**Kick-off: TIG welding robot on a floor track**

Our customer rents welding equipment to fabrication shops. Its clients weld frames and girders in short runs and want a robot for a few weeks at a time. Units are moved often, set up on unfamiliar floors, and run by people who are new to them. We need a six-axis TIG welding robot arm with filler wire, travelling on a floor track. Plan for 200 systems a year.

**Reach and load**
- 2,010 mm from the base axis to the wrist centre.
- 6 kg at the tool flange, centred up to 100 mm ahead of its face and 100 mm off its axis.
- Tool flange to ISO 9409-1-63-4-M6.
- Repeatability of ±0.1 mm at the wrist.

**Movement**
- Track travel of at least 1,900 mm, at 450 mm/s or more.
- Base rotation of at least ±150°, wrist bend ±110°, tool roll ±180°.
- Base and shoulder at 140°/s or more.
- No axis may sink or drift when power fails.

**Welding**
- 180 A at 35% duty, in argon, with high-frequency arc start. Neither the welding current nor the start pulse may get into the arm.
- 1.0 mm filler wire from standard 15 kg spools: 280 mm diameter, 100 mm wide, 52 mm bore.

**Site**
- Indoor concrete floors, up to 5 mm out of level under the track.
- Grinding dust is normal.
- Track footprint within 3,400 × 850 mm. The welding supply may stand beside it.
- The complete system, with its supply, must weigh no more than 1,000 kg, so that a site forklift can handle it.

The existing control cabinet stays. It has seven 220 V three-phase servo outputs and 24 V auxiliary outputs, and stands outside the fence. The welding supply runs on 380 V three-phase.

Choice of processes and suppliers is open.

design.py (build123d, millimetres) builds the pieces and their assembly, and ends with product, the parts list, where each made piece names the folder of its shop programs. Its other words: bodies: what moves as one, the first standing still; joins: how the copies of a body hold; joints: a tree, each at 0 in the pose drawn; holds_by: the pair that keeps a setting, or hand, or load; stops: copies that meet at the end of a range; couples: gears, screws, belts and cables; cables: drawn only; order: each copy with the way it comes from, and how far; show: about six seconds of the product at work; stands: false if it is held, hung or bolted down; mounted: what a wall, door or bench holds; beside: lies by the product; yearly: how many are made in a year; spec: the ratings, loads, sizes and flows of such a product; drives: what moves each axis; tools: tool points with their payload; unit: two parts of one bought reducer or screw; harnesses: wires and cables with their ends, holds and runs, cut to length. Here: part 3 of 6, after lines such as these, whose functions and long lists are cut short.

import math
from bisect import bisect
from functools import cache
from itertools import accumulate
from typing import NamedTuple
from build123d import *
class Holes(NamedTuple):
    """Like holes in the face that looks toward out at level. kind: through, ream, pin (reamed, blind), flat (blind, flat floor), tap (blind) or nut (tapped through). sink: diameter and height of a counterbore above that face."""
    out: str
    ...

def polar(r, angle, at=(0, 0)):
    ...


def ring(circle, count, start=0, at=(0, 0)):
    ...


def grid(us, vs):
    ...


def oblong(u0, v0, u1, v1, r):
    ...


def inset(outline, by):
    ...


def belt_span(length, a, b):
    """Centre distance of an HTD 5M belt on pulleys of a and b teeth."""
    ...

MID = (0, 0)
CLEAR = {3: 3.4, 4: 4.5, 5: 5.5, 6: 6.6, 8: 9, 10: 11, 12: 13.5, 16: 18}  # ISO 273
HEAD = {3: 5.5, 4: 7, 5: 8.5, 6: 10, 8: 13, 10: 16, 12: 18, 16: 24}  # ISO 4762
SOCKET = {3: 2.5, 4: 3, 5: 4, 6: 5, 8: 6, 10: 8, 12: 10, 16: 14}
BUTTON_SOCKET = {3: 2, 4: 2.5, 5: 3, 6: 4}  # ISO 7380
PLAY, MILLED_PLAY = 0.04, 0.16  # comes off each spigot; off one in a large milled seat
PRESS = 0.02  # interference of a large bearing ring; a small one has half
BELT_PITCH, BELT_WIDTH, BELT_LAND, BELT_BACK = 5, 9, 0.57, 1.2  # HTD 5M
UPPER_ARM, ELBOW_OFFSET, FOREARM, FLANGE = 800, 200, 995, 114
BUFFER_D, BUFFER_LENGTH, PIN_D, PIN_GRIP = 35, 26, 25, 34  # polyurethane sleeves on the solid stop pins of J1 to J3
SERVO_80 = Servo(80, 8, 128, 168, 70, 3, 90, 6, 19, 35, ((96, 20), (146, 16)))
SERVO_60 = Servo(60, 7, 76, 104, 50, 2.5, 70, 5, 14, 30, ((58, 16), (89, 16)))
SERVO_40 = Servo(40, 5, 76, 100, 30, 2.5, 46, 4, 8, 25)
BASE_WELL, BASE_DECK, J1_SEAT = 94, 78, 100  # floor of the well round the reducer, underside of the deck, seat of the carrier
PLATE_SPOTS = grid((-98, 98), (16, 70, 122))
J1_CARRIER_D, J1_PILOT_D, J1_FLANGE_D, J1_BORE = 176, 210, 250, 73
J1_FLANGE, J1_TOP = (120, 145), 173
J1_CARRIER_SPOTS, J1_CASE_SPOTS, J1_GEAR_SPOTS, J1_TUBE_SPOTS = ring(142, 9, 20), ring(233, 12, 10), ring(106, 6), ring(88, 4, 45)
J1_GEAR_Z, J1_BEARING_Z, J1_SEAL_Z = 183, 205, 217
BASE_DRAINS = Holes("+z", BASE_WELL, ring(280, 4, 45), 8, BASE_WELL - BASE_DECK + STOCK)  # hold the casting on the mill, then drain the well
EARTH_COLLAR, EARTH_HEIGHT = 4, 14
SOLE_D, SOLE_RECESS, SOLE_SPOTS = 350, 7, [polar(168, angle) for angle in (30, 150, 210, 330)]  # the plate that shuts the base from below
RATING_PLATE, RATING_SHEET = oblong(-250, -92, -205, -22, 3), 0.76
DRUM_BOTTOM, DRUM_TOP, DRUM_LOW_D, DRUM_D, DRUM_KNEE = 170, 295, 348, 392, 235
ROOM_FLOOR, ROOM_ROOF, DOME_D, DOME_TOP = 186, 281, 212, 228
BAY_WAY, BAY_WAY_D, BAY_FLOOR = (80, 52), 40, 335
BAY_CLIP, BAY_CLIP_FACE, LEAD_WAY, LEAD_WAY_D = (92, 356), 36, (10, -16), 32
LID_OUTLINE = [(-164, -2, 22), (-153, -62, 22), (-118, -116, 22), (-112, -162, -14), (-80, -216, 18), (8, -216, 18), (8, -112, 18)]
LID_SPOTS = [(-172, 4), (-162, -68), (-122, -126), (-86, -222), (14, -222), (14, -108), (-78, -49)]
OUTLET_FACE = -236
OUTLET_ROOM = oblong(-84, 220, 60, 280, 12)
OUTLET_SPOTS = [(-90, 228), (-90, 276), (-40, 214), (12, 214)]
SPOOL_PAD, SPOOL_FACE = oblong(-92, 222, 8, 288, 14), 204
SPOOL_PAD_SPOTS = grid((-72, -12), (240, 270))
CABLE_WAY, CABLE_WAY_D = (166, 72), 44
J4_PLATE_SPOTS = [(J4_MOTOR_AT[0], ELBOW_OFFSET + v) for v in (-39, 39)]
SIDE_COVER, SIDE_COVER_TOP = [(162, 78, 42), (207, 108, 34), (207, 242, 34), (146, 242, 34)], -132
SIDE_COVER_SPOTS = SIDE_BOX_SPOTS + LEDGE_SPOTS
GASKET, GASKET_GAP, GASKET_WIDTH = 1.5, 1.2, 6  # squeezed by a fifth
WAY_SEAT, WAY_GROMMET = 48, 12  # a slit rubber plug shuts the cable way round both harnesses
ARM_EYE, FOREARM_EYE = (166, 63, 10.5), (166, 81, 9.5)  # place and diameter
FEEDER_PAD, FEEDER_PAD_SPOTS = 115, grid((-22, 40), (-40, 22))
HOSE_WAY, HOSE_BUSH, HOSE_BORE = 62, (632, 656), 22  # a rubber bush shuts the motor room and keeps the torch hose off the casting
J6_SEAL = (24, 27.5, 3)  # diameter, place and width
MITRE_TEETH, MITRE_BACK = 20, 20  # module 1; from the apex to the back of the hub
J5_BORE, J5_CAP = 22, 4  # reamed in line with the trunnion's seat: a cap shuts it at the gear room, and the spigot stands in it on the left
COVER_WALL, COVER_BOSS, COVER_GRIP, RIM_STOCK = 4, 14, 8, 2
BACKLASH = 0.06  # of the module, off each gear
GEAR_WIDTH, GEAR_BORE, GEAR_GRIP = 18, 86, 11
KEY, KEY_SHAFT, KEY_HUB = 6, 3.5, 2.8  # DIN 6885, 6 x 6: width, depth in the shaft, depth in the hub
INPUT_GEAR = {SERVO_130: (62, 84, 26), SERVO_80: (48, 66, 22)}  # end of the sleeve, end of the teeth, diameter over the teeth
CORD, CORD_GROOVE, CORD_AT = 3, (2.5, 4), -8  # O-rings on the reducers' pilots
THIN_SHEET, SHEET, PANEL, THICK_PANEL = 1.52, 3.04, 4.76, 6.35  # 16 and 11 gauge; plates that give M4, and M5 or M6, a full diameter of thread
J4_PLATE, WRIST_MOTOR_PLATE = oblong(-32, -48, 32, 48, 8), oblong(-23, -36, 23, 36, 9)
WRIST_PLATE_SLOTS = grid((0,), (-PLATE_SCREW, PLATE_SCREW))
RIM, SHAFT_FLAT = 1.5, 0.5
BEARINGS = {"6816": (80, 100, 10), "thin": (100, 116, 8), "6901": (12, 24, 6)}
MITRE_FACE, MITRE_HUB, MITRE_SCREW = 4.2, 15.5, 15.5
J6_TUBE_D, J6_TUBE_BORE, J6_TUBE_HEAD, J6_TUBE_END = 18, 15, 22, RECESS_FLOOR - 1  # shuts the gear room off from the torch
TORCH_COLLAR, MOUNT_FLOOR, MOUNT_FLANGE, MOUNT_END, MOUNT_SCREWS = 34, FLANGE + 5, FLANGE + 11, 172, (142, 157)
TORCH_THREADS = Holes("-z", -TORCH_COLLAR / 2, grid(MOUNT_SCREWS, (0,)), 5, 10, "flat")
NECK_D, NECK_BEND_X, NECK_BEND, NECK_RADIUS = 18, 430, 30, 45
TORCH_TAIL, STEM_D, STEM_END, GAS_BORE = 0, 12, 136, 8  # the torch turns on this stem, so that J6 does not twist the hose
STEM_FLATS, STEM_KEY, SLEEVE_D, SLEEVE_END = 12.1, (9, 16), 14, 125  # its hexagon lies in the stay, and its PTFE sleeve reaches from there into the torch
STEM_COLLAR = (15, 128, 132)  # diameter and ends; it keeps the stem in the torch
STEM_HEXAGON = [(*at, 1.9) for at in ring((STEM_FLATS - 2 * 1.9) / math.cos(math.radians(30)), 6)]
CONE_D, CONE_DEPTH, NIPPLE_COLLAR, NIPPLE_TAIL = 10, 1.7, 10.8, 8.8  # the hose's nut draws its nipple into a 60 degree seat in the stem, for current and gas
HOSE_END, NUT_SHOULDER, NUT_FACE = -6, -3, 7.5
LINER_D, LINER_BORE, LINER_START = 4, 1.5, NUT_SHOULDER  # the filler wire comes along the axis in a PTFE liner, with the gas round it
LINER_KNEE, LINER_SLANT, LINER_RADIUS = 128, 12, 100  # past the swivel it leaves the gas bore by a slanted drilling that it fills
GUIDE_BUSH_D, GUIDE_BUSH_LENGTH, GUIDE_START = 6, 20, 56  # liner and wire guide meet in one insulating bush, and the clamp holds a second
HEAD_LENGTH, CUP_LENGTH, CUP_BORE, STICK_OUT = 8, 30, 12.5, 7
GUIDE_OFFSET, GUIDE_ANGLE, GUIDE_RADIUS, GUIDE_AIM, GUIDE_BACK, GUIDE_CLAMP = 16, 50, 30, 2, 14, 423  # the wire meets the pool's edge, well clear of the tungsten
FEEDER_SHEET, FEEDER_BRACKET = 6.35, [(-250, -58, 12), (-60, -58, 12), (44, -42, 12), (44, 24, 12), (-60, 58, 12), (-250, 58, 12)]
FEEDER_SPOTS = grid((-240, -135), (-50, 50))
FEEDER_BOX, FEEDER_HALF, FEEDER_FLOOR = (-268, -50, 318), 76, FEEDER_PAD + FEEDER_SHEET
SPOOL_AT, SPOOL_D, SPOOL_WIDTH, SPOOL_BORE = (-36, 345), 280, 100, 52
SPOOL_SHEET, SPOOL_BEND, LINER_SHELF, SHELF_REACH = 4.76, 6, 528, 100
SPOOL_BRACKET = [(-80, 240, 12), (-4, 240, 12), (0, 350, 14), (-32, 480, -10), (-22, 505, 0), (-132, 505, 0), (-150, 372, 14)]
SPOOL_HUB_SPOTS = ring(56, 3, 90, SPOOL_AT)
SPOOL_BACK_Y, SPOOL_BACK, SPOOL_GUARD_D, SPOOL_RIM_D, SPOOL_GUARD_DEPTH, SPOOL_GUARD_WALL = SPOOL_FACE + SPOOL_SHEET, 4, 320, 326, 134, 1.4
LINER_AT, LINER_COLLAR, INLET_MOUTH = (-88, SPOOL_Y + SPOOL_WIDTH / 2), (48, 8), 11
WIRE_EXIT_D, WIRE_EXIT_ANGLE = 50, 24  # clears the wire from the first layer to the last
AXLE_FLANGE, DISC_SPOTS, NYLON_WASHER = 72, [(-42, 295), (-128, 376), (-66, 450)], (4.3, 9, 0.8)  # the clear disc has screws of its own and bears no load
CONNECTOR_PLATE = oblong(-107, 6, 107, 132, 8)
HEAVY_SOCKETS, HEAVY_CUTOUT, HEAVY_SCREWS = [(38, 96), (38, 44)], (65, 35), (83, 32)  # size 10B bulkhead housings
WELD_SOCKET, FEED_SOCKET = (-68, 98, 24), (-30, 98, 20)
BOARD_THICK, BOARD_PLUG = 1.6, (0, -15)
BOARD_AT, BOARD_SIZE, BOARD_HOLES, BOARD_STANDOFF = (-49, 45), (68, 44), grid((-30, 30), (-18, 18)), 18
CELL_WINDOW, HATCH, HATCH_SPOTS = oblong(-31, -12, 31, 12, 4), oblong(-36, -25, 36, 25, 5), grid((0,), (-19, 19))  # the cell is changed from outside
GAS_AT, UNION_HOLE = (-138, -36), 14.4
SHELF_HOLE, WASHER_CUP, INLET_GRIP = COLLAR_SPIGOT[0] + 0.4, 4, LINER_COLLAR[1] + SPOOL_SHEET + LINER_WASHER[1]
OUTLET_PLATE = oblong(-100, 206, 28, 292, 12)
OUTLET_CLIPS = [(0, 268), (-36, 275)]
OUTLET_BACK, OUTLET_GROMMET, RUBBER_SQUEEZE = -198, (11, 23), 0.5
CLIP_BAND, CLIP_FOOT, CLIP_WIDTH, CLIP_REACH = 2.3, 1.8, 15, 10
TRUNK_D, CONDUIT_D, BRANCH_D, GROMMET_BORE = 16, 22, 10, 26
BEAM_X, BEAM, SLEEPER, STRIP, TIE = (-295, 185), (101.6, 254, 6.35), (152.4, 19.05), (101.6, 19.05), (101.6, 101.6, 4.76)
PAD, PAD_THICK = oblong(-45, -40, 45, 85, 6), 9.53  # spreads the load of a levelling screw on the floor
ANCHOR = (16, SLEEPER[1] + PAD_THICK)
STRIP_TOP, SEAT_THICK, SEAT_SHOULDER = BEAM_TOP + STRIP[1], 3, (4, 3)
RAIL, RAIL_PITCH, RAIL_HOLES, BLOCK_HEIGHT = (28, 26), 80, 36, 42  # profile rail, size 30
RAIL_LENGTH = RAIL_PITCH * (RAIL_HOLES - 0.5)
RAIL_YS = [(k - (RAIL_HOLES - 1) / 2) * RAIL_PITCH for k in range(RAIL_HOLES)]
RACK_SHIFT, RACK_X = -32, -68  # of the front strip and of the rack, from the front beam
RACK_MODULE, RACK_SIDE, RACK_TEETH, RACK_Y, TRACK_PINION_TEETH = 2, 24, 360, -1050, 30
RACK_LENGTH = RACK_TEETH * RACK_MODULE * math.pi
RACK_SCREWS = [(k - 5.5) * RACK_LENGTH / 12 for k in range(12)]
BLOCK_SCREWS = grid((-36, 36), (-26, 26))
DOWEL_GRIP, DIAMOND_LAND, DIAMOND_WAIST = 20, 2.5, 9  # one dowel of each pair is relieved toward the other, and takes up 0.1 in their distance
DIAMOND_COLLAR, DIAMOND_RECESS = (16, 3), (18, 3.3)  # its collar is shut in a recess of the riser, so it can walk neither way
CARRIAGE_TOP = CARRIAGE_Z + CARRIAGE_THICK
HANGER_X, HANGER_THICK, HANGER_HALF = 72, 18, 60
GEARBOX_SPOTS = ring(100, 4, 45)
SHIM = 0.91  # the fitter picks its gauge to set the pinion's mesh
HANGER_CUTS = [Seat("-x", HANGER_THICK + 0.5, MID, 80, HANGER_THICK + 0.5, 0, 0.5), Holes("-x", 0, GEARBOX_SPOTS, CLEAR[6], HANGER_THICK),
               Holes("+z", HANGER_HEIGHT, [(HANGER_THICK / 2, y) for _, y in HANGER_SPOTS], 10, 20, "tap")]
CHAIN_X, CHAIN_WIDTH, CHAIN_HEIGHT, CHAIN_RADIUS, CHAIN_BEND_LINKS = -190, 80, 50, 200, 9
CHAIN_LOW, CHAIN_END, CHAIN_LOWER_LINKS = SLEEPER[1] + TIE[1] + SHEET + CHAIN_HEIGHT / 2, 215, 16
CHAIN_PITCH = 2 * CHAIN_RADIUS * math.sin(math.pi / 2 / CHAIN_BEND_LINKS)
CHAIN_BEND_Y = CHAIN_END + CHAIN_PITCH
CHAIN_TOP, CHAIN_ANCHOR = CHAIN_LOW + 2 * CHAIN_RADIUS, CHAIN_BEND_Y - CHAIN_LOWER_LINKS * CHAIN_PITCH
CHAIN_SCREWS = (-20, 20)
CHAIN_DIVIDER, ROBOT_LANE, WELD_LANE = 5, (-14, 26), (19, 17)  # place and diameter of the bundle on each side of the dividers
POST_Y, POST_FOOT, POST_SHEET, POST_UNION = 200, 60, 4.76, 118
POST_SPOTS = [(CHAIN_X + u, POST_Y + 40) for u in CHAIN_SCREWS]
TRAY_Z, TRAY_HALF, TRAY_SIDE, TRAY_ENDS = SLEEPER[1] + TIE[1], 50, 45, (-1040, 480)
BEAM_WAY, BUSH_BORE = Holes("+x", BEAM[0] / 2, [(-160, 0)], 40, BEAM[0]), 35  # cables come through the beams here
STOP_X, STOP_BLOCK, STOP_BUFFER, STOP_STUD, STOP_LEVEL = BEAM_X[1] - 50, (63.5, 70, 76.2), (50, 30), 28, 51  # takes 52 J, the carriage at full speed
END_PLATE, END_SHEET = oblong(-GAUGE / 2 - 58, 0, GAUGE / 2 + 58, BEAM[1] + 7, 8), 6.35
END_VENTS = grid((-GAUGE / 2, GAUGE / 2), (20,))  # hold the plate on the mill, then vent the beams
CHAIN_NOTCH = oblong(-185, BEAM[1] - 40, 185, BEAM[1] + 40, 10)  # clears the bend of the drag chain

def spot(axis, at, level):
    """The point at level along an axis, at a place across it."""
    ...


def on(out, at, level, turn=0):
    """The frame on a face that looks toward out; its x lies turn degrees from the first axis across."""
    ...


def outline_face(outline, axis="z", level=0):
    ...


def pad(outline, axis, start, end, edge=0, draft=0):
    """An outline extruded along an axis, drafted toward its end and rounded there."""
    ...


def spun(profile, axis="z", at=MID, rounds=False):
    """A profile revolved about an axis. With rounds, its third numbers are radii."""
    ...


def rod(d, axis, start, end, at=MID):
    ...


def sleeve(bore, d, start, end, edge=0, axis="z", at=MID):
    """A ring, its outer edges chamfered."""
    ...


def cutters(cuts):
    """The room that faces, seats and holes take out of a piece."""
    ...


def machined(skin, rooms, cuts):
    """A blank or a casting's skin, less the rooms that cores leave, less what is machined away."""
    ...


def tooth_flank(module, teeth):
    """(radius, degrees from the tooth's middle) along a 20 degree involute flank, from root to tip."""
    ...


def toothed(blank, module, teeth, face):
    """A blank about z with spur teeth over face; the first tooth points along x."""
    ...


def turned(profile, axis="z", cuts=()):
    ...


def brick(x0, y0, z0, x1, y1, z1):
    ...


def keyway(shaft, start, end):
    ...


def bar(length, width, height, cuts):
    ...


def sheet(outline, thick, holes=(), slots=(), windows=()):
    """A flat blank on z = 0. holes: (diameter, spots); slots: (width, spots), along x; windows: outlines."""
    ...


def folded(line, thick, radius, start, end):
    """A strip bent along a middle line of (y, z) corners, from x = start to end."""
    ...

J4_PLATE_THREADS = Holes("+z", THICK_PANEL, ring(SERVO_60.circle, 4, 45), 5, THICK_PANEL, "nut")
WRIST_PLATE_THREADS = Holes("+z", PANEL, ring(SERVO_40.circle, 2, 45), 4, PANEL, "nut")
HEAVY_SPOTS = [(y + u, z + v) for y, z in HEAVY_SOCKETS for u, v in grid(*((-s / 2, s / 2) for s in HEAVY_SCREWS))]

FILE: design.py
HATCH_THREADS, STANDOFF_SPOTS = ([(BOARD_AT[0] + u, BOARD_AT[1] + v) for u, v in spots] for spots in (HATCH_SPOTS, BOARD_HOLES))
CONNECTOR_THREADS = Holes("+z", PANEL, HEAVY_SPOTS + HATCH_THREADS, 4, PANEL, "nut")
DISC_THREADS = Holes("+y", SPOOL_BACK_Y, DISC_SPOTS, 4, SPOOL_SHEET, "nut")
OUTLET_DRILLED = [Holes("+z", THICK_PANEL, OUTLET_CLIPS, 6, THICK_PANEL, "nut"), Holes("+z", THICK_PANEL, OUTLET_SPOTS, CLEAR[5], THICK_PANEL)]
CONNECTOR_DRILLED = [CONNECTOR_THREADS, Holes("+z", PANEL, STANDOFF_SPOTS, 4.2, PANEL)]


def make_j4_motor_plate():
    slots = [(0, z - ELBOW_OFFSET) for _, z in J4_PLATE_SPOTS]
    return machined(sheet(J4_PLATE, THICK_PANEL, [(SERVO_60.pilot + 0.3, [MID])], [(CLEAR[5], slots)]), [], [J4_PLATE_THREADS])


def make_wrist_motor_plate():
    return machined(sheet(WRIST_MOTOR_PLATE, PANEL, [(SERVO_40.pilot + 0.3, [MID])], [(CLEAR[4], WRIST_PLATE_SLOTS)]), [], [WRIST_PLATE_THREADS])


def make_window_plate():
    return sheet(WRIST_MOTOR_PLATE, SHEET, [(CLEAR[4], WRIST_PLATE_SLOTS)])


def make_hanger_shim():
    return sheet(oblong(0, 2 - HANGER_HALF, HANGER_THICK, HANGER_HALF - 2, 2), SHIM, [(CLEAR[10], HANGER_CUTS[2].spots)])


def make_connector_plate():
    holes = [(CLEAR[5], PLATE_SPOTS), *((d + 0.4, [(y, z)]) for y, z, d in (WELD_SOCKET, FEED_SOCKET))]
    w, h = HEAVY_CUTOUT
    windows = [oblong(y - w / 2, z - h / 2, y + w / 2, z + h / 2, 3) for y, z in HEAVY_SOCKETS] + [[(BOARD_AT[0] + u, BOARD_AT[1] + v, r) for u, v, r in CELL_WINDOW]]
    return machined(sheet(CONNECTOR_PLATE, PANEL, holes, windows=windows), [], CONNECTOR_DRILLED)


def make_cell_hatch():
    return sheet(HATCH, THIN_SHEET, [(CLEAR[4], HATCH_SPOTS)])


def make_sole_plate():
    with BuildPart() as plate:
        with BuildSketch():
            Circle(SOLE_D / 2)
            with Locations(SOLE_SPOTS + BASE_DRAINS.spots):  # screws, and weep holes under the drains
                Circle(CLEAR[5] / 2, mode=Mode.SUBTRACT)
        extrude(amount=SHEET)
    return plate.part


def make_rating_plate():
    return sheet(RATING_PLATE, RATING_SHEET)


def make_levelling_pad():
    return sheet(PAD, PAD_THICK, [(CLEAR[16], [MID])])


def make_outlet_grommet():
    """Fills the side mouth of the outlet round the conduit, which goes in through a slit."""
    (_, low, r), (_, high, _) = OUTLET_ROOM[1:3]
    reach, _, height = clip_eye(CONDUIT_D)
    with BuildPart() as grommet:
        with BuildSketch():
            add(outline_face(inset(oblong(OUTLET_FACE, low - r, OUTLET_BACK, high + r, 1), -RUBBER_SQUEEZE)))
            with Locations((OUTLET_FACE + height, OUTLET_CLIPS[0][1] - reach)):
                Circle(CONDUIT_D / 2 + RUBBER_SQUEEZE, mode=Mode.SUBTRACT)
                Rectangle(CONDUIT_D, 2 * RUBBER_SQUEEZE, align=(Align.MAX, Align.CENTER), mode=Mode.SUBTRACT)
        extrude(amount=OUTLET_GROMMET[1] - OUTLET_GROMMET[0])
    return grommet.part


def make_elbow_gasket():
    with BuildPart() as gasket:
        with BuildSketch():
            add(outline_face(SIDE_COVER))
            add(outline_face(inset(SIDE_COVER, GASKET_WIDTH)), mode=Mode.SUBTRACT)
            with Locations(SIDE_COVER_SPOTS):
                Circle(COVER_BOSS / 2)
                Circle(CLEAR[4] / 2, mode=Mode.SUBTRACT)
            fillet([corner for corner in vertices() if any(abs(math.dist(tuple(corner)[:2], at) - COVER_BOSS / 2) < 0.01 for at in SIDE_COVER_SPOTS)], 2)
        extrude(amount=GASKET)
    return gasket.part


def make_elbow_grommet():
    """Each harness goes into its eye through a slit."""
    with BuildPart() as grommet:
        with BuildSketch():
            with Locations(CABLE_WAY):
                Circle(WAY_SEAT / 2 + RUBBER_SQUEEZE)
            for (x, z, d), side in ((ARM_EYE, Align.MAX), (FOREARM_EYE, Align.MIN)):
                with Locations((x, z)):
                    Circle(d / 2, mode=Mode.SUBTRACT)
                    Rectangle(2 * RUBBER_SQUEEZE, WAY_SEAT, align=(Align.CENTER, side), mode=Mode.SUBTRACT)
        extrude(amount=WAY_GROMMET)
    return grommet.part


def make_turret_lid():
    return sheet(LID_OUTLINE, SHEET, [(CLEAR[5], LID_SPOTS), (UNION_HOLE, [GAS_AT])])


def make_outlet_plate():
    return machined(sheet(OUTLET_PLATE, THICK_PANEL), [], OUTLET_DRILLED)


def make_feeder_bracket():
    return sheet(FEEDER_BRACKET, FEEDER_SHEET, [(CLEAR[8], FEEDER_SPOTS + FEEDER_PAD_SPOTS)])


def make_spool_back():
    with BuildPart() as disc:
        with BuildSketch():
            Circle(SPOOL_RIM_D / 2)
            for d, spots in ((AXLE_FLANGE + 2, [SPOOL_AT]), (CLEAR[5], DISC_SPOTS), (18, SPOOL_PAD_SPOTS)):
                with Locations([(x - SPOOL_AT[0], z - SPOOL_AT[1]) for x, z in spots]):
                    Circle(d / 2, mode=Mode.SUBTRACT)
        extrude(amount=SPOOL_BACK)
    return disc.part


def make_spool_bracket():
    middle, shelf = SPOOL_FACE + SPOOL_SHEET / 2, LINER_SHELF - SPOOL_SHEET / 2
    (right, top, _), (left, _, _) = SPOOL_BRACKET[4:6]
    with BuildPart() as bracket:
        add(pad(SPOOL_BRACKET, "y", SPOOL_FACE, SPOOL_BACK_Y))
        add(folded([(middle, top), (middle, shelf), (SPOOL_FACE + SHELF_REACH, shelf)], SPOOL_SHEET, SPOOL_BEND, left, right))
        add(cutters([Holes("+y", SPOOL_BACK_Y, SPOOL_PAD_SPOTS, CLEAR[8], SPOOL_SHEET), Holes("+y", SPOOL_BACK_Y, SPOOL_HUB_SPOTS, CLEAR[6], SPOOL_SHEET),
                     Holes("+z", LINER_SHELF, [LINER_AT], SHELF_HOLE, SPOOL_SHEET), DISC_THREADS]), mode=Mode.SUBTRACT)
    return bracket.part


class Folded(NamedTuple):
    """A bent strip: its middle line, thickness, inner radius, width and holes."""
    line: list
    thick: float
    radius: float
    width: float
    cuts: list

    def part(self):
        return machined(folded(self.line, self.thick, self.radius, -self.width / 2, self.width / 2), [], self.cuts)


POST_HEIGHT = CHAIN_TOP - CHAIN_HEIGHT / 2 - CARRIAGE_TOP
POST_HOLES = grid(CHAIN_SCREWS, (POST_SPOTS[0][1] - POST_Y,))
CHAIN_POST = Folded([(POST_FOOT, POST_SHEET / 2), (POST_SHEET / 2, POST_SHEET / 2), (POST_SHEET / 2, POST_HEIGHT - POST_SHEET / 2), (POST_FOOT, POST_HEIGHT - POST_SHEET / 2)], POST_SHEET, 6, CHAIN_WIDTH,
                    [Holes("+z", level, POST_HOLES, CLEAR[6], POST_SHEET) for level in (POST_SHEET, POST_HEIGHT)] + [Holes("-y", 0, [(0, POST_UNION)], UNION_HOLE, POST_SHEET)])
TRAY_MID, ANCHOR_Y = sum(TRAY_ENDS) / 2, CHAIN_ANCHOR + 25
TRAY = Folded([(TRAY_HALF, TRAY_SIDE), (TRAY_HALF, SHEET / 2), (-TRAY_HALF, SHEET / 2), (-TRAY_HALF, TRAY_SIDE)], SHEET, 3, TRAY_ENDS[1] - TRAY_ENDS[0],
              [Holes("+z", SHEET, grid((ANCHOR_Y - TRAY_MID,), CHAIN_SCREWS), CLEAR[6], SHEET)])


def make_chain_post():
    return CHAIN_POST.part()


def make_chain_tray():
    return TRAY.part()


def make_end_plate():
    return sheet(END_PLATE, END_SHEET, [(8, END_VENTS)], windows=[CHAIN_NOTCH])


def guard_profile(inward):
    """The spool guard's dome, so far inside its outer face."""
    top = SPOOL_GUARD_DEPTH - inward
    return [(SPOOL_GUARD_D - 2 * inward, 0.3), (SPOOL_GUARD_D - 14 - 2 * inward, top, 16 - inward), (0, top)]


def make_spool_guard():
    return machined(spun(guard_profile(0) + guard_profile(SPOOL_GUARD_WALL)[::-1], rounds=True), [], GUARD_CUTS)


GUARD_CUTS = [Holes("+z", SPOOL_GUARD_DEPTH, [MID], CLEAR[6], SPOOL_GUARD_WALL),
              Holes("-y", -SPOOL_GUARD_D / 2, [(0, LINER_AT[1] - SPOOL_BACK_Y - SPOOL_BACK)], WIRE_EXIT_D, 12)]  # the wire leaves here


def make_battery_board():
    return sheet(oblong(-BOARD_SIZE[0] / 2, -BOARD_SIZE[1] / 2, BOARD_SIZE[0] / 2, BOARD_SIZE[1] / 2, 2), BOARD_THICK, [(3.2, BOARD_HOLES), (2.64, [(-23.25, -6), (23.25, 6)])])


# ---- Bought: motors
def socket_mouths(servo):
    """Where the power and the encoder socket open, in the motor's own frame."""
    if not servo.sockets:
        return [(0, v, -servo.length) for v in (-7, 8)]
    return [((servo.square / 2 - 2 if back < servo.stator else 0.38 * servo.square) + d / 2 + 3, d * 0.8, -back) for back, d in servo.sockets]


def servo_holes(servo):
    return Holes("-z", -servo.flange, ring(servo.circle, 4 if servo.sockets else 2, 45), CLEAR[servo.screw], servo.flange)


def sunk_heads(size, out, level, spots):
    """The room round and in the heads of a bought unit's own screws."""
    rooms = sleeve(HEAD[size], HEAD[size] + 2, -size / 2, 1), hexagon(SOCKET[size], -size / 2, 1)
    return [on(out, at, level) * room for at in spots for room in rooms]


def make_servo_case(servo):
    """Flange on z = 0, stator, brake and encoder below it."""
    half, notch = servo.square / 2, servo.circle / math.sqrt(8) - HEAD[servo.screw] / 2 - 0.8
    with BuildPart() as case:
        with BuildSketch():
            Rectangle(servo.square, servo.square)
            chamfer(vertices(), servo.square / 16)
        extrude(amount=-servo.flange)
        with BuildSketch():
            Rectangle(servo.square * 0.97, servo.square * 0.97)
            with GridLocations(2 * notch + half, 2 * notch + half, 2, 2):
                RectangleRounded(half, half, HEAD[servo.screw] / 2, mode=Mode.SUBTRACT)
            if servo.square > 60:  # cooling grooves
                with PolarLocations(half * 0.97, 4):
                    with GridLocations(0, notch / 2, 1, 3):
                        Rectangle(4, notch / 8, mode=Mode.SUBTRACT)
        extrude(amount=-servo.stator)
        cap = 0.38 * servo.square if servo.sockets else 0.44 * servo.square
        add(pad(oblong(-cap, -cap, cap, cap, cap * (0.6 if servo.square > 80 else 0.95)), "z", -servo.stator, -servo.length, servo.square / 14))
        add(spun([(0, 0), (servo.pilot - PLAY, 0), (servo.pilot - PLAY, servo.pilot_height, 0.5), (0, servo.pilot_height)]))
        for (x, y, z), (_, d) in zip(socket_mouths(servo), servo.sockets):
            add(brick(cap - 4, -d / 2, z - d / 2 - 1, x + d / 4, d / 2, z + d / 2 + 1))
            add(rod(d, "y", -d / 2, y, (x, z)))
        add(spun([(0, 9 - servo.stator), (half + 1, 9 - servo.stator), (half + 1, -servo.flange + 0.1), (servo.shaft + 6.1, -servo.flange + 0.1), (servo.shaft + 6.1, 9), (0, 9)]), mode=Mode.SUBTRACT)
        add(cutters([servo_holes(servo)]), mode=Mode.SUBTRACT)
        if servo.square > 80:  # screws of the encoder's cap
            add(sunk_heads(4, "-z", -servo.length, ring(0.64 * servo.square, 4, 45)), mode=Mode.SUBTRACT)
    return case.part


def key_span(servo):
    return servo.pilot_height + 6, servo.shaft_length - 4


def shaft_thread(servo):
    return Holes("+z", servo.shaft_length, [MID], servo.screw, 2 * servo.screw + 4, "flat")


def make_key(servo):
    start, end = key_span(servo)
    with BuildPart() as key:
        with BuildSketch(Plane.YZ.offset(servo.shaft / 2 - KEY_SHAFT)):
            with Locations((0, (start + end) / 2)):
                SlotOverall(end - start, KEY, rotation=90)
        extrude(amount=KEY)
    return key.part


def make_servo_rotor(servo):
    shoulder, d = servo.pilot_height + 2, servo.shaft - 0.02
    with BuildPart() as rotor:
        add(spun([(0, 9.1 - servo.stator), (servo.square / 2, 9.1 - servo.stator), (servo.square / 2, -servo.flange), (servo.shaft + 6, -servo.flange), (servo.shaft + 6, shoulder),
                  (d, shoulder), (d, servo.shaft_length, 0.5), (0, servo.shaft_length)]))
        if servo.shaft >= SERVO_80.shaft:
            add([make_key(servo), *cutters([shaft_thread(servo)])], mode=Mode.SUBTRACT)
        else:
            add(brick(servo.shaft / 2 - SHAFT_FLAT, -d, shoulder + 1, d, d, servo.shaft_length), mode=Mode.SUBTRACT)
    return rotor.part


GEARBOX, GEARBOX_FLANGE, TRACK_SOCKET_X, TRACK_SOCKETS = 90, 14, 52, ((20, -150), (16, -195))
GEARBOX_THREADS = Holes("+z", 0, GEARBOX_SPOTS, 6, GEARBOX_FLANGE, "nut")


def make_track_motor():
    """A 750 W servo on a 20:1 planetary gearbox."""
    with BuildPart() as case:
        add(pad(oblong(-GEARBOX / 2, -GEARBOX / 2, GEARBOX / 2, GEARBOX / 2, 6), "z", 0, -GEARBOX_FLANGE))
        add(spun([(0, -80), (84, -80), (84, 0), (80 - PLAY, 0), (80 - PLAY, 8, 0.5), (0, 8)]))
        add(pad(oblong(-40, -40, 40, 40, 10), "z", -80, -215, 3))
        add(spun([(0, -60), (61, -60), (61, -9.9), (30.1, -9.9), (30.1, 9), (0, 9)]), mode=Mode.SUBTRACT)
        add(cutters([GEARBOX_THREADS]), mode=Mode.SUBTRACT)
        add([rod(d, "x", 38, TRACK_SOCKET_X, (0, z)) for d, z in TRACK_SOCKETS])
    return case.part


def make_track_pinion():
    """The gearbox's output shaft, with the pinion that its maker shrinks on."""
    middle = BEAM_X[1] + RACK_X - HANGER_X
    face, tip = (middle - 12.5, middle + 12.5), RACK_MODULE * (TRACK_PINION_TEETH + 2)
    return toothed(spun([(0, -59.9), (60, -59.9), (60, -10), (30, -10), (30, face[0]), (tip, face[0], 0.5), (tip, face[1], 0.5), (0, face[1])]), RACK_MODULE, TRACK_PINION_TEETH, face)


# ---- Bought: reducers
def cord_groove(pilot, level):
    return sleeve(pilot - 2 * CORD_GROOVE[0], pilot + 2, level - CORD_GROOVE[1] / 2, level + CORD_GROOVE[1] / 2)


def make_o_ring(bore, thick):
    with BuildPart() as cord:
        Torus((bore + thick) / 2, thick / 2)
    return cord.part


def make_pilot_ring(pilot):
    return make_o_ring(pilot - 2 * CORD_GROOVE[0], CORD)


J1_CASE_HOLES = Holes("-z", J1_FLANGE[0], J1_CASE_SPOTS, CLEAR[10], J1_FLANGE[1] - J1_FLANGE[0])
J1_CARRIER_THREADS = Holes("-z", J1_SEAT, J1_CARRIER_SPOTS, 12, 22, "flat")
J1_SLEEVE_THREADS = Holes("+z", J1_GEAR_Z, J1_GEAR_SPOTS, 6, 8, "nut")


def make_j1_case():
    d, (low, high) = J1_PILOT_D - PLAY, J1_FLANGE
    case = spun([(J1_CARRIER_D + 0.1, J1_SEAT + 6), (d, J1_SEAT + 6, 1), (d, low), (J1_FLANGE_D, low, 1), (J1_FLANGE_D, high, 1), (d, high), (d, J1_TOP, 1), (J1_CARRIER_D + 0.1, J1_TOP)])
    return machined(case, [cord_groove(J1_PILOT_D, high - CORD_AT), rod(J1_CARRIER_D + 12.2, "z", low - 0.1, high + 0.1)], [J1_CASE_HOLES])


def make_j1_carrier():
    d, (low, high) = J1_CARRIER_D - PLAY, J1_FLANGE
    return turned([(J1_BORE, J1_SEAT), (d, J1_SEAT, 1), (d, low), (d + 12, low), (d + 12, high), (d, high), (d, J1_TOP), (100.1, J1_TOP), (100.1, high), (J1_BORE, high)], "z",
                  [J1_CARRIER_THREADS, Holes("-z", J1_SEAT, ring(110, 3), 8, J1_TOP - J1_SEAT)])  # grease passes along the cranks


def make_j1_sleeve():
    low, top = J1_FLANGE[1] + 0.1, J1_BEARING_Z + 10
    return turned([(J1_BORE, low), (100, low), (100, J1_TOP + 2), (124, J1_TOP + 2), (124, J1_GEAR_Z), (GEAR_BORE - PLAY, J1_GEAR_Z), (GEAR_BORE - PLAY, J1_BEARING_Z, 0.5), (80 + PRESS, J1_BEARING_Z),
                   (80 + PRESS, top, 0.5), (J1_BORE, top)], "z", [J1_SLEEVE_THREADS])


def carrier_threads(unit):
    return Holes("+z", unit.output, ring(unit.out_circle, 12), unit.out_screw, 2 * unit.out_screw + 2, "flat")


def make_cycloid_case(unit):
    d = unit.pilot - PLAY
    case = spun([(unit.carrier + 0.1, -unit.back), (d, -unit.back, 1), (d, 0), (unit.outer, 0, 0.5), (unit.outer, unit.flange, 0.5), (d, unit.flange), (d, unit.case_top, 1), (unit.carrier + 0.1, unit.case_top)])
    return machined(case, [cord_groove(unit.pilot, CORD_AT), rod(unit.carrier + 10.2, "z", -0.1, unit.flange + 0.1)],
                    [Holes("+z", unit.flange, ring(unit.case_circle, 16), CLEAR[unit.case_screw], unit.flange)])


def make_cycloid_carrier(unit):
    d = unit.carrier - PLAY
    return turned([(0, 21), (unit.sleeve + 2, 21), (unit.sleeve + 2, -unit.back), (d, -unit.back), (d, 0), (d + 10, 0), (d + 10, unit.flange), (d, unit.flange), (d, unit.output, 1), (0, unit.output)],
                  "z", [carrier_threads(unit), Holes("+z", unit.output, [MID], 12, unit.output)])


def make_input_gear(unit, servo):
    start, (step, end, tip), floor, hole = servo.pilot_height + 2, INPUT_GEAR[servo], servo.shaft_length + 2, CLEAR[servo.screw]
    blank = spun([(servo.shaft, start, 0.5), (unit.sleeve, start, 0.5), (unit.sleeve, step, 2), (tip, step), (tip, end, 0.5), (hole, end), (hole, floor), (servo.shaft, floor)])
    return toothed(machined(blank, [keyway(servo.shaft, start, floor)], []), 1, tip - 2, (step + 4, end))


def wave_threads(unit):
    return (Holes("+z", unit.output, ring(unit.out_circle, unit.out_count), unit.out_screw, 1.75 * unit.out_screw, "flat"),
            Holes("-z", -unit.tail, ring(unit.in_circle, 6), unit.in_screw, 1.6 * unit.in_screw, "flat"))


def make_wave_housing(unit):
    d, top, room = unit.case - PLAY, unit.output - 1, unit.shaft + 0.1
    return turned([(room, -unit.depth), (d, -unit.depth, 0.8), (d, 0), (unit.outer, 0), (unit.outer, unit.flange), (d, unit.flange), (d, top, 0.8), (unit.out_d + 0.1, top), (unit.out_d + 0.1, 2), (room, 2)],
                  "z", [Holes("+z", unit.flange, ring(unit.circle, 12), unit.screw + 0.5, unit.flange)])


def make_wave_output(unit):
    room = unit.shaft + 0.9
    return turned([(room, 2.1), (unit.out_d, 2.1, 0.5), (unit.out_d, unit.output, 0.5), (unit.shaft + 5, unit.output), (unit.shaft + 5, unit.output - 2), (room, unit.output - 2)], "z", wave_threads(unit)[:1])


def make_wave_input(unit):
    d, collar = unit.in_d - PLAY, -unit.depth - 0.1
    return turned([(unit.bore, -unit.tail), (d, -unit.tail), (d, collar), (unit.shaft, collar), (unit.shaft, unit.output - 0.5), (unit.bore, unit.output - 0.5, 0.5)], "z", wave_threads(unit)[1:])


# ---- Bought: bearings, seals, belts and gears
def make_bearing(size, outer):
    bore, d, width = BEARINGS[size]
    gap = bore + 0.33 * (d - bore)
    return sleeve(gap + 0.1, d, 0, width, 0.3) if outer else sleeve(bore, gap, 0, width)


def make_j4_ring(outer):
    bore, d, width = BEARINGS["thin"]
    with BuildPart() as race:
        add(make_bearing("thin", outer))
        with Locations((0, 0, width / 2)):
            Torus((bore + d) / 4, width / 4 + PLAY * outer, mode=Mode.SUBTRACT if outer else Mode.ADD)
    return race.part


def make_lip_seal(shaft, d, width):
    return spun([(shaft, width / 2), (shaft + 2, 0), (d + 0.2, 0, 0.5), (d + 0.2, width), (d - 4, width), (d - 4, 2), (shaft + 5, 2), (shaft + 4, width - 1), (shaft + 1.5, width - 1)])


def make_sealing_ring():
    """Runs on the J6 tube, and keeps the grease of the spur gears from the hose channel."""
    d, _, width = J6_SEAL
    return spun([(J6_TUBE_D, 1.2), (J6_TUBE_D + 1.6, 0), (d + 0.2, 0, 0.4), (d + 0.2, width), (J6_TUBE_D + 1.6, width)])


def make_sealing_cap():
    """Keeps the grease of the mitre gears from the hose channel."""
    return spun([(0, 0), (J5_BORE + 0.2, 0, 0.5), (J5_BORE + 0.2, J5_CAP), (J5_BORE - 3, J5_CAP), (J5_BORE - 3, 1.5), (0, 1.5)])


def make_belt(length, teeth):
    """An endless HTD 5M belt round a pulley at the origin and one on x, with the teeth of its free spans."""
    span, (r1, r2) = belt_span(length, *teeth), (n * BELT_PITCH / 2 / math.pi for n in teeth)
    loop, lean = [(0, 0, r1), (span, 0, r2)], math.asin((r2 - r1) / span)
    with BuildPart() as belt:
        with BuildSketch():
            add(outline_face(inset(loop, -BELT_BACK)))
            add(outline_face(inset(loop, BELT_LAND - 0.01)), mode=Mode.SUBTRACT)
            for side in (1, -1):
                with Locations(Rot(0, 0, side * math.degrees(lean))):
                    with Locations([(k * BELT_PITCH, side * (r1 - BELT_LAND - 0.9)) for k in range(3, int(span * math.cos(lean) / BELT_PITCH) - 2)]):
                        Trapezoid(3, 2, 70, rotation=90 + side * 90)
        extrude(amount=BELT_WIDTH / 2, both=True)
    return belt.part


MITRE_THREAD = Holes("+x", MITRE_HUB / 2, [(0, MITRE_SCREW)], 4, MITRE_HUB / 2 - 3, "nut")


def make_mitre_gear():
    """Straight teeth of module 1 on a 45 degree cone with its apex at the origin."""
    pitch, half = MITRE_TEETH / 2, math.sqrt(0.5)
    cone, step = pitch / half, 360 / MITRE_TEETH
    flank = [(r - cone, r * math.radians(a) - 0.04) for r, a in tooth_flank(1, MITRE_TEETH / half)[::2] + tooth_flank(1, MITRE_TEETH / half)[-1:]]
    flank.append((1.6, flank[-1][1] - 0.1))
    gap = [Vector(pitch + h * half, side * ((pitch + h * half) * math.radians(step / 2) - t), pitch - h * half) for side in (1, -1) for h, t in flank[::side]]
    small = 1 - MITRE_FACE / cone
    with BuildPart() as gear:
        add(spun([(8, (pitch + 1) * small), (2 * (pitch - 1) * small, (pitch + 1) * small), (2 * (pitch + half) * small, (pitch - half) * small), (2 * (pitch + half), pitch - half),
                  (MITRE_HUB, 2 * pitch - MITRE_HUB / 2), (MITRE_HUB, MITRE_BACK), (8, MITRE_BACK)]))
        space = Solid.make_loft([Wire.make_polygon([p * f for p in gap]) for f in (small - 0.08, 1.08)], ruled=True)
        add([space.rotate(Axis.Z, step * (k + 0.5)) for k in range(MITRE_TEETH)] + cutters([MITRE_THREAD]), mode=Mode.SUBTRACT)
    return gear.part


def make_circlip(bore, d, thick):
    with BuildPart() as clip:
        add(sleeve(bore, d, 0, thick))
        add(brick(0, -2, 0, d, 2, thick), mode=Mode.SUBTRACT)
    return clip.part


# ---- Bought: fasteners and fittings
@cache
def make_screw(d, length, head="cap"):
    """ISO 4762 cap, ISO 7380 button or ISO 4026 set screw, or a DIN 908 plug, with its hexagon socket."""
    shank = [(0, -length), (d, -length, min(0.12 * d, 0.6)), (d, 0)]
    top, key = {"cap": (d, SOCKET[d]), "button": (0.55 * d, BUTTON_SOCKET.get(d)), "set": (0, d / 2), "plug": (3, d / 2)}[head]
    crown = {"cap": [(HEAD[d], 0), (HEAD[d], top, 0.1 * d)], "button": [(1.9 * d, 0), (1.9 * d, 0.1 * d), (1.5 * d, 0.38 * d), (0.9 * d, top)], "set": [], "plug": [(d + 4, 0), (d + 4, top, 0.5)]}[head]
    with BuildPart() as screw:
        add(spun(shank + crown + [(0, top)]))
        with BuildSketch(Plane.XY.offset(top)):
            RegularPolygon(key / 2, 6, major_radius=False)
        extrude(amount=-0.45 * d, mode=Mode.SUBTRACT)
    return screw.part


def hexagon(flats, start, end, bore=0):
    with BuildPart() as nut:
        with BuildSketch(Plane.XY.offset(start)):
            RegularPolygon(flats / 2, 6, major_radius=False)
            if bore:
                Circle(bore / 2, mode=Mode.SUBTRACT)
        extrude(amount=end - start)
    return nut.part


def make_locking_nut():
    with BuildPart() as nut:
        add([hexagon(10, 0, 5.2, 6), sleeve(6, 9.4, 5, 7, 0.7)])
    return nut.part


def make_earth_stud():
    with BuildPart() as stud:
        add([spun([(0, -6), (6, -6, 0.6), (6, EARTH_HEIGHT, 0.6), (0, EARTH_HEIGHT)]), hexagon(13, 0, EARTH_COLLAR)])
    return stud.part


def make_anchor():
    d, length = ANCHOR
    with BuildPart() as anchor:
        add([spun([(0, -length), (d, -length, 1.5), (d, 0), (2 * d, 0), (2 * d, 3), (0, 3)]), hexagon(1.5 * d, 3, 13)])
    return anchor.part


def make_dowel(d, length):
    return spun([(0, 0), (d, 0, 0.8), (d, length, 0.8), (0, length)])


def make_diamond_pin(d, length):
    """Its round shank is pressed in up to the collar; its head bears on two lands, and gives along x."""
    collar, head = DIAMOND_COLLAR[0], DOWEL_GRIP + DIAMOND_COLLAR[1]
    with BuildPart() as pin:
        add(spun([(0, 0), (d + PRESS, 0, 0.8), (d + PRESS, DOWEL_GRIP), (collar, DOWEL_GRIP), (collar, head), (d - PLAY, head), (d - PLAY, length, 0.8), (0, length)]))
        with BuildSketch(Plane.XY.offset(head)):
            Circle(d)
            Polygon(*((side * x / 2, side * y / 2) for side in (1, -1) for x, y in ((DIAMOND_LAND, -d), (DIAMOND_WAIST, 0), (DIAMOND_LAND, d))), align=None, mode=Mode.SUBTRACT)
        extrude(amount=length - head, mode=Mode.SUBTRACT)
    return pin.part


def make_buffer():
    return sleeve(PIN_D - 0.4, BUFFER_D, 0, BUFFER_LENGTH, 1)


def make_end_buffer():
    return spun([(0, -STOP_STUD), (10, -STOP_STUD, 0.6), (10, 0), (STOP_BUFFER[0], 0), (*STOP_BUFFER, 3), (0, STOP_BUFFER[1])])


def clip_eye(d):
    return d / 2 + CLIP_REACH, 0, d / 2 + CLIP_BAND


def make_clip(d):
    """A rubber-lined P-clip: its screw at the origin, its eye along y."""
    x, _, z = clip_eye(d)
    with BuildPart() as clip:
        add(pad(oblong(-7.5, -CLIP_WIDTH / 2, x + 1, CLIP_WIDTH / 2, 3), "z", 0, CLIP_FOOT))
        add(sleeve(d, d + 2 * CLIP_BAND - 0.4, -CLIP_WIDTH / 2 - 0.5, CLIP_WIDTH / 2 + 0.5, 0.5, "y", (x, z)))
        Hole(3.2)
    return clip.part


def make_bulkhead(thread, bore, height, wall):
    """A gland, socket or union that a lock nut holds in a wall: hexagon and cap above z = 0, thread below."""
    with BuildPart() as fitting:
        add(spun([(0, -wall - 7), (thread, -wall - 7, 0.5), (thread, 0), (thread + 2, 0), (thread + 2, height, min(3, thread / 8)), (0, height)]))
        add(hexagon(thread + 4, 0, 6))
        if bore:
            Hole(bore / 2)
    return fitting.part


def make_wire_inlet():
    """A coupling for the liner, with a polished bell mouth toward the spool."""
    mouth, flare = -INLET_GRIP - 7.5, INLET_MOUTH / 2 - 1
    return machined(make_bulkhead(14, 0, 20, INLET_GRIP), [spun([(0, mouth), (INLET_MOUTH + 1, mouth), (INLET_MOUTH + 1, mouth + 0.3), (2, mouth + 0.3, flare), (2, 21), (0, 21)], rounds=True)], [])


def make_bay_grommet():
    d = BAY_WAY_D + 2 * RUBBER_SQUEEZE
    return spun([(d - 8, -9), (d, -9, 1), (d, 0), (d + 6, 0), (d + 4, 3), (BRANCH_D + 4, 3), (BRANCH_D + 4, 1), (d - 8, 0)])


def make_hose_bush():
    (start, end), d = HOSE_BUSH, HOSE_WAY + 2 * RUBBER_SQUEEZE
    return spun([(d - 12, start), (d, start, 1), (d, end, 1), (d - 12, end), (HOSE_BORE, end - 8, 3), (HOSE_BORE, start + 8, 3)], "x", rounds=True)


def make_grommet():
    return spun([(GROMMET_BORE, ROOM_ROOF - DRUM_TOP, 1), (LEAD_WAY_D + 0.2, ROOM_ROOF - DRUM_TOP, 1), (LEAD_WAY_D + 0.2, 0), (LEAD_WAY_D + 7, 0), (LEAD_WAY_D + 5, 4), (GROMMET_BORE, 4, 1)])


def make_beam_bush():
    return spun([(BUSH_BORE, -BEAM[0], 1), (BEAM_WAY.d + 0.2, -BEAM[0], 1), (BEAM_WAY.d + 0.2, 0), (BEAM_WAY.d + 10, 0), (BEAM_WAY.d + 8, 4), (BUSH_BORE, 4, 1)])


def make_lock_nut(thread):
    return hexagon(thread + 4, 0, 5, thread)


LEVER_PEGS = (22, 16), (22, 34)  # on the socket, on the hood


def lever_pegs(x, z):
    return [rod(5, "y", -24, 24, (side * x, z)) for side in (-1, 1)]


def make_locking_lever():
    with BuildPart() as lever:
        with BuildSketch(Plane.XZ):
            Polygon((20, 10), (39.5, 10), (39.5, 22), (29, 39), (20, 39), align=None)
            with Locations(LEVER_PEGS):
                Circle(2.5, mode=Mode.SUBTRACT)
                Rectangle(5, 5, align=(Align.MAX, Align.CENTER), mode=Mode.SUBTRACT)
        extrude(amount=22.6, both=True)
        add(brick(0, -21.1, 0, 38, 21.1, 50), mode=Mode.SUBTRACT)
    return lever.part


def make_heavy_socket():
    """Bulkhead housing with its insert; z = 0 lies on the plate."""
    with BuildPart() as housing:
        add(pad(oblong(-46.5, -21.5, 46.5, 21.5, 4), "z", 0, 4))
        add(pad(oblong(-36.5, -21, 36.5, 21, 5), "z", 4, 26))
        add([pad(oblong(-30, -16, 30, 16, 3), "z", -8, 0), *lever_pegs(*LEVER_PEGS[0])])
        add(cutters([Holes("+z", 4, grid(*((-s / 2, s / 2) for s in HEAVY_SCREWS)), CLEAR[4], 4)]), mode=Mode.SUBTRACT)
    return housing.part


HOOD_EXIT = (60, 0, 51)


def make_heavy_hood():
    with BuildPart() as hood:
        add(pad(oblong(-36.5, -21, 36.5, 21, 5), "z", 26, 76, 4, 1))
        add([on("+x", HOOD_EXIT[1:], 0) * part for part in (spun([(0, 20), (24, 20), (24, HOOD_EXIT[0], 3), (0, HOOD_EXIT[0])]), hexagon(27, 40, 46))])  # gland
        add(lever_pegs(*LEVER_PEGS[1]))
    return hood.part


def make_round_plug(d, start):
    return spun([(0, start), (d + 4, start, 1), (d + 4, start + 26), (d - 6, start + 48), (0, start + 48)])


# ---- Bought: track
def make_rail():
    with BuildPart() as rail:
        with BuildSketch(Plane.XZ):
            Rectangle(*RAIL, align=(Align.CENTER, Align.MIN))
            with Locations(grid((-RAIL[0] / 2, RAIL[0] / 2), (14,))):
                RegularPolygon(4, 4, mode=Mode.SUBTRACT)
        extrude(amount=RAIL_LENGTH / 2, both=True)
        with Locations([(0, y, RAIL[1]) for y in RAIL_YS]):
            CounterBoreHole(4.5, 7, 12)
    return rail.part


def make_rail_seat():
    width, height = SEAT_SHOULDER
    foot = brick(-RAIL[0] / 2, -RAIL_LENGTH / 2, SEAT_THICK, RAIL[0] / 2, RAIL_LENGTH / 2, SEAT_THICK + height)
    return machined(bar(RAIL[0] + 2 * width, RAIL_LENGTH, SEAT_THICK + height, []), [foot], [Holes("+z", SEAT_THICK, grid((0,), RAIL_YS), CLEAR[8], SEAT_THICK)])


def make_rack_seat():
    return bar(RACK_SIDE, RACK_LENGTH, SEAT_THICK, [Holes("+z", SEAT_THICK, grid((0,), RACK_SCREWS), CLEAR[8], SEAT_THICK)])


BLOCK_THREADS = Holes("+z", BLOCK_HEIGHT, BLOCK_SCREWS, 10, 16, "nut")

def make_guide_block():
    with BuildPart() as block:
        add([brick(-45, -35, BLOCK_HEIGHT - 16, 45, 35, BLOCK_HEIGHT), brick(-29, -48.7, 6, 29, 48.7, BLOCK_HEIGHT - 1)])
        with BuildSketch(Plane.XZ):
            Rectangle(RAIL[0] + 0.1, RAIL[1] + 0.05, align=(Align.CENTER, Align.MIN))
            with Locations(grid((-RAIL[0] / 2 - 0.07, RAIL[0] / 2 + 0.07), (14,))):
                RegularPolygon(4, 4, mode=Mode.SUBTRACT)
        extrude(amount=50, both=True, mode=Mode.SUBTRACT)
        add(cutters([BLOCK_THREADS]), mode=Mode.SUBTRACT)
    return block.part


RACK_THREADS = Holes("+z", 0, grid((0,), RACK_SCREWS), 8, 15.5, "flat")


def make_rack():
    """Back on z = 0, teeth down, half a gap at each end."""
    pitch, slope = RACK_MODULE * math.pi, math.tan(math.radians(20))
    end, root, tip = RACK_LENGTH / 2 - 0.1, 2.25 * RACK_MODULE - RACK_SIDE, pitch / 4 - (slope + BACKLASH / 2) * RACK_MODULE
    foot = tip + 2.25 * RACK_MODULE * slope
    teeth = [((k + 0.5) * pitch - RACK_LENGTH / 2 + y, z) for k in range(RACK_TEETH) for y, z in ((-foot, root), (-tip, -RACK_SIDE), (tip, -RACK_SIDE), (foot, root))]
    with BuildPart() as rack:
        with BuildSketch(Plane.YZ):
            Polygon((-end, 0), (-end, root), *teeth, (end, root), (end, 0), align=None)
        extrude(amount=RACK_SIDE / 2, both=True)
        add(cutters([RACK_THREADS]), mode=Mode.SUBTRACT)
    return rack.part


def make_drag_chain(moving):
    """Inner and outer side plates, pivots and cross bars: the run that lies in the tray, or the bend that follows the carriage."""
    centre, half, high = (CHAIN_BEND_Y, CHAIN_LOW + CHAIN_RADIUS), CHAIN_WIDTH / 2, CHAIN_HEIGHT / 2
    pins = [(CHAIN_ANCHOR + k * CHAIN_PITCH, CHAIN_LOW) for k in range(CHAIN_LOWER_LINKS)]
    pins += [polar(CHAIN_RADIUS, 180 * k / CHAIN_BEND_LINKS - 90, centre) for k in range(CHAIN_BEND_LINKS + 1)] + [(CHAIN_END, CHAIN_TOP)]
    first, last, parts = CHAIN_LOWER_LINKS + 3, len(pins) - 2, []
    for k in range(first, last + 1) if moving else range(first):
        a, b, outer = pins[k], pins[k + 1], (k - first) % 2 == 0
        plate = (half - 4.4, half - 1) if outer else (half - 8, half - 4.6)
        bars = {0: [-high], first: [], last: [high - 4]}.get(k, [1.5 - high, high - 5.5])
        link = [pad([(0, 0, high), (CHAIN_PITCH, 0, high)], "x", side * plate[0], side * plate[1]) for side in (1, -1)]
        link += [rod(16, "x", side * (plate[0] if k == first else half - 8), side * half) for side in (1, -1)]
        link += [brick(-plate[0] - 1, 12, z, plate[0] + 1, CHAIN_PITCH - 12, z + 4) for z in bars]
        if len(bars) == 2:  # a divider keeps the welding lead apart
            link.append(brick(CHAIN_DIVIDER - 1.5, 16, 2 - high, CHAIN_DIVIDER + 1.5, CHAIN_PITCH - 16, high - 2))
        if k in (0, last):  # strain relief
            y = CHAIN_PITCH * (k == last)
            link.append(brick(-plate[0] - 1, y - 7, 3 - high, plate[0] + 1, y + 7, high - 3) - [rod(d, "y", y - 8, y + 8, (x, 0)) for x, d in (ROBOT_LANE, WELD_LANE)])
        parts += [Pos(0, *a) * Rot(math.degrees(math.atan2(b[1] - a[1], b[0] - a[0])), 0, 0) * part for part in link]
    y, z = (POST_SPOTS[0][1], CHAIN_TOP) if moving else (ANCHOR_Y, CHAIN_LOW)
    with BuildPart() as chain:
        add(parts)
        add(cutters([Holes("-z", z - high, grid(CHAIN_SCREWS, (y,)), CLEAR[6], 4)]), mode=Mode.SUBTRACT)
        if moving:  # screws of the end bracket
            spots = grid((CHAIN_END, CHAIN_END + 24), (CHAIN_TOP - 12, CHAIN_TOP + 12))
            add(sunk_heads(4, "+x", half - 1, spots) + sunk_heads(4, "-x", 1 - half, spots), mode=Mode.SUBTRACT)
    return chain.part


# ---- Bought: welding equipment
TORCH_HEAD = Pos(NECK_BEND_X, 0, -NECK_RADIUS) * Rot(0, NECK_BEND, 0) * Pos(0, 0, NECK_RADIUS)
ARC_X = HEAD_LENGTH + CUP_LENGTH + STICK_OUT + 3
LINER_WAY = Pos(LINER_KNEE, 0, 0) * Rot(0, 90 - LINER_SLANT, 0)
WIRE_AIM, WIRE_BACK = (TORCH_HEAD * Pos(ARC_X, 0, GUIDE_AIM)).position, spot("y", polar(1, 180 - NECK_BEND - GUIDE_ANGLE), 0)


def bent_tube(d, bore, points, *radii):
    """A tube through points, with a bend of its own radius at each corner."""
    with BuildPart() as tube:
        with BuildLine() as path:
            FilletPolyline(*points, radius=radii)
        with BuildSketch(Plane(points[0], (0, 1, 0), Vector(points[1]) - Vector(points[0]))):
            Circle(d / 2)
            Circle(bore / 2, mode=Mode.SUBTRACT)
        sweep(path=path.wire())
    return tube.part


def on_slant(distance):
    return (LINER_WAY * Pos(0, 0, distance)).position


def make_torch_body():
    end, corner, socket = MOUNT_END + 14, NECK_BEND_X + NECK_RADIUS * math.tan(math.radians(NECK_BEND / 2)), GUIDE_START - GUIDE_BUSH_LENGTH / 2
    with BuildPart() as torch:
        add(spun([(GAS_BORE, STEM_END + 0.1), (STEM_D + 0.1, STEM_END + 0.1), (STEM_D + 0.1, SLEEVE_END + 0.1), (SLEEVE_D + 0.1, SLEEVE_END + 0.1), (SLEEVE_D + 0.1, MOUNT_FLOOR),
                  (TORCH_COLLAR - 0.1, MOUNT_FLOOR, 0.5), (TORCH_COLLAR - 0.1, end, 1), (GAS_BORE, end)], "x"))
        add(bent_tube(NECK_D, GAS_BORE, [(end, 0, 0), (corner, 0, 0), (TORCH_HEAD * Pos(HEAD_LENGTH, 0, 0)).position], NECK_RADIUS))
        add(rod(STEM_COLLAR[0] + 0.2, "x", STEM_COLLAR[1] - 0.1, STEM_COLLAR[2] + 0.1), mode=Mode.SUBTRACT)
        add([LINER_WAY * rod(LINER_D, "z", 0, GUIDE_START), LINER_WAY * rod(GUIDE_BUSH_D - 2 * PRESS, "z", socket, socket + GUIDE_BUSH_LENGTH), *cutters([TORCH_THREADS])], mode=Mode.SUBTRACT)
    return torch.part


def make_torch_stem():
    """The still half of the torch's swivel. Its hexagon slides in the stay, which takes none of the nut's pull."""
    with BuildPart() as stem:
        add(spun([(GAS_BORE, TORCH_TAIL + CONE_DEPTH), (CONE_D, TORCH_TAIL), (STEM_D, TORCH_TAIL, 0.5), (STEM_D, STEM_END), (GAS_BORE, STEM_END, 0.8)], "x"))
        add([pad(STEM_HEXAGON, "x", *STEM_KEY), sleeve(GAS_BORE, *STEM_COLLAR, axis="x")])
        add(rod(GAS_BORE, "x", *STEM_KEY), mode=Mode.SUBTRACT)
    return stem.part


def make_hose_nipple():
    """The crimped end of the torch hose. The wire passes through its middle into the torch's liner, which turns in it; the gas passes through six holes."""
    nose = TORCH_TAIL + CONE_DEPTH
    return turned([(LINER_D - 1, HOSE_END), (NIPPLE_TAIL, HOSE_END), (NIPPLE_TAIL, NUT_SHOULDER), (NIPPLE_COLLAR, NUT_SHOULDER), (NIPPLE_COLLAR, TORCH_TAIL - 1), (CONE_D, TORCH_TAIL), (GAS_BORE, nose),
                   (LINER_D + 0.1, nose, 0.3), (LINER_D + 0.1, LINER_START - 0.5), (LINER_BORE, LINER_START - 0.5)], "x", [Holes("-x", HOSE_END, ring(6.4, 6), 1.4, nose - HOSE_END)])


def make_hose_nut():
    depth = NUT_FACE - NUT_SHOULDER
    with BuildPart() as nut:
        add([hexagon(STEM_D + 5, 0, depth, STEM_D), sleeve(NIPPLE_TAIL + 0.2, STEM_D + 4, depth, NUT_FACE - HOSE_END)])
    return nut.part


def make_torch_liner():
    return bent_tube(LINER_D, LINER_BORE, [(LINER_START, 0, 0), on_slant(0), on_slant(GUIDE_START)], LINER_RADIUS)


def make_wire_guide():
    knees = on_slant(GUIDE_OFFSET / math.sin(math.radians(LINER_SLANT))), WIRE_AIM + WIRE_BACK * ((GUIDE_OFFSET - WIRE_AIM.Z) / WIRE_BACK.Z)
    return bent_tube(LINER_D, LINER_BORE + 0.1, [on_slant(GUIDE_START), *knees, WIRE_AIM + WIRE_BACK * GUIDE_BACK], LINER_RADIUS, GUIDE_RADIUS)


CLAMP_HALF, CLAMP_SCREW = 4.5, (GUIDE_CLAMP, GUIDE_OFFSET + 6)
CLAMP_THREAD = Holes("+y", -0.5, [CLAMP_SCREW], 3, CLAMP_HALF - 0.5, "nut")


def make_guide_clamp():
    """A slit collar that one screw draws shut on the neck and on the wire guide's bush."""
    start, end = GUIDE_CLAMP - 5, GUIDE_CLAMP + 5
    with BuildPart() as clamp:
        add([rod(NECK_D + 4, "x", start, end), pad(oblong(-CLAMP_HALF, 0, CLAMP_HALF, CLAMP_SCREW[1] + 4, 1), "x", start, end)])
        add([rod(NECK_D, "x", start, end), rod(GUIDE_BUSH_D, "x", start, end, (0, GUIDE_OFFSET)), brick(start, -0.5, 0, end, 0.5, 2 * NECK_D)], mode=Mode.SUBTRACT)
        add(cutters([CLAMP_THREAD, Holes("+y", CLAMP_HALF, [CLAMP_SCREW], CLEAR[3], CLAMP_HALF)]), mode=Mode.SUBTRACT)
    return clamp.part


def make_gas_cup():
    end = HEAD_LENGTH + CUP_LENGTH
    return spun([(12, HEAD_LENGTH), (NECK_D, HEAD_LENGTH), (NECK_D, end - 14), (CUP_BORE + 3, end), (CUP_BORE, end), (CUP_BORE, end - 20), (12, end - 20)], "x")


def make_collet():
    """A gas lens body."""
    mouth = HEAD_LENGTH + 14
    return turned([(2.4, 1), (8, 1), (8, HEAD_LENGTH), (12, HEAD_LENGTH), (12, mouth), (10.5, mouth), (10.5, mouth - 6), (2.4, mouth - 6)], "x", [Holes("-x", 1, ring(5.4, 4), 1.6, 16)])


def make_electrode():
    return spun([(0, 1), (2.4, 1), (2.4, ARC_X - 8), (0.4, ARC_X - 3), (0, ARC_X - 3)], "x")


FEEDER_THREADS = Holes("-z", FEEDER_FLOOR, FEEDER_SPOTS, 8, 12, "flat")
FEEDER_INLET, FEEDER_OUTLET = (FEEDER_BOX[0] - 26, 20, 235), (FEEDER_BOX[1] + 34, 0, ELBOW_OFFSET)
FEEDER_COVER = oblong(4, 256, 60, 298, 10)
FEEDER_SOCKET = (-125, -FEEDER_HALF - 10, 190)  # one coupling for current, gas and control
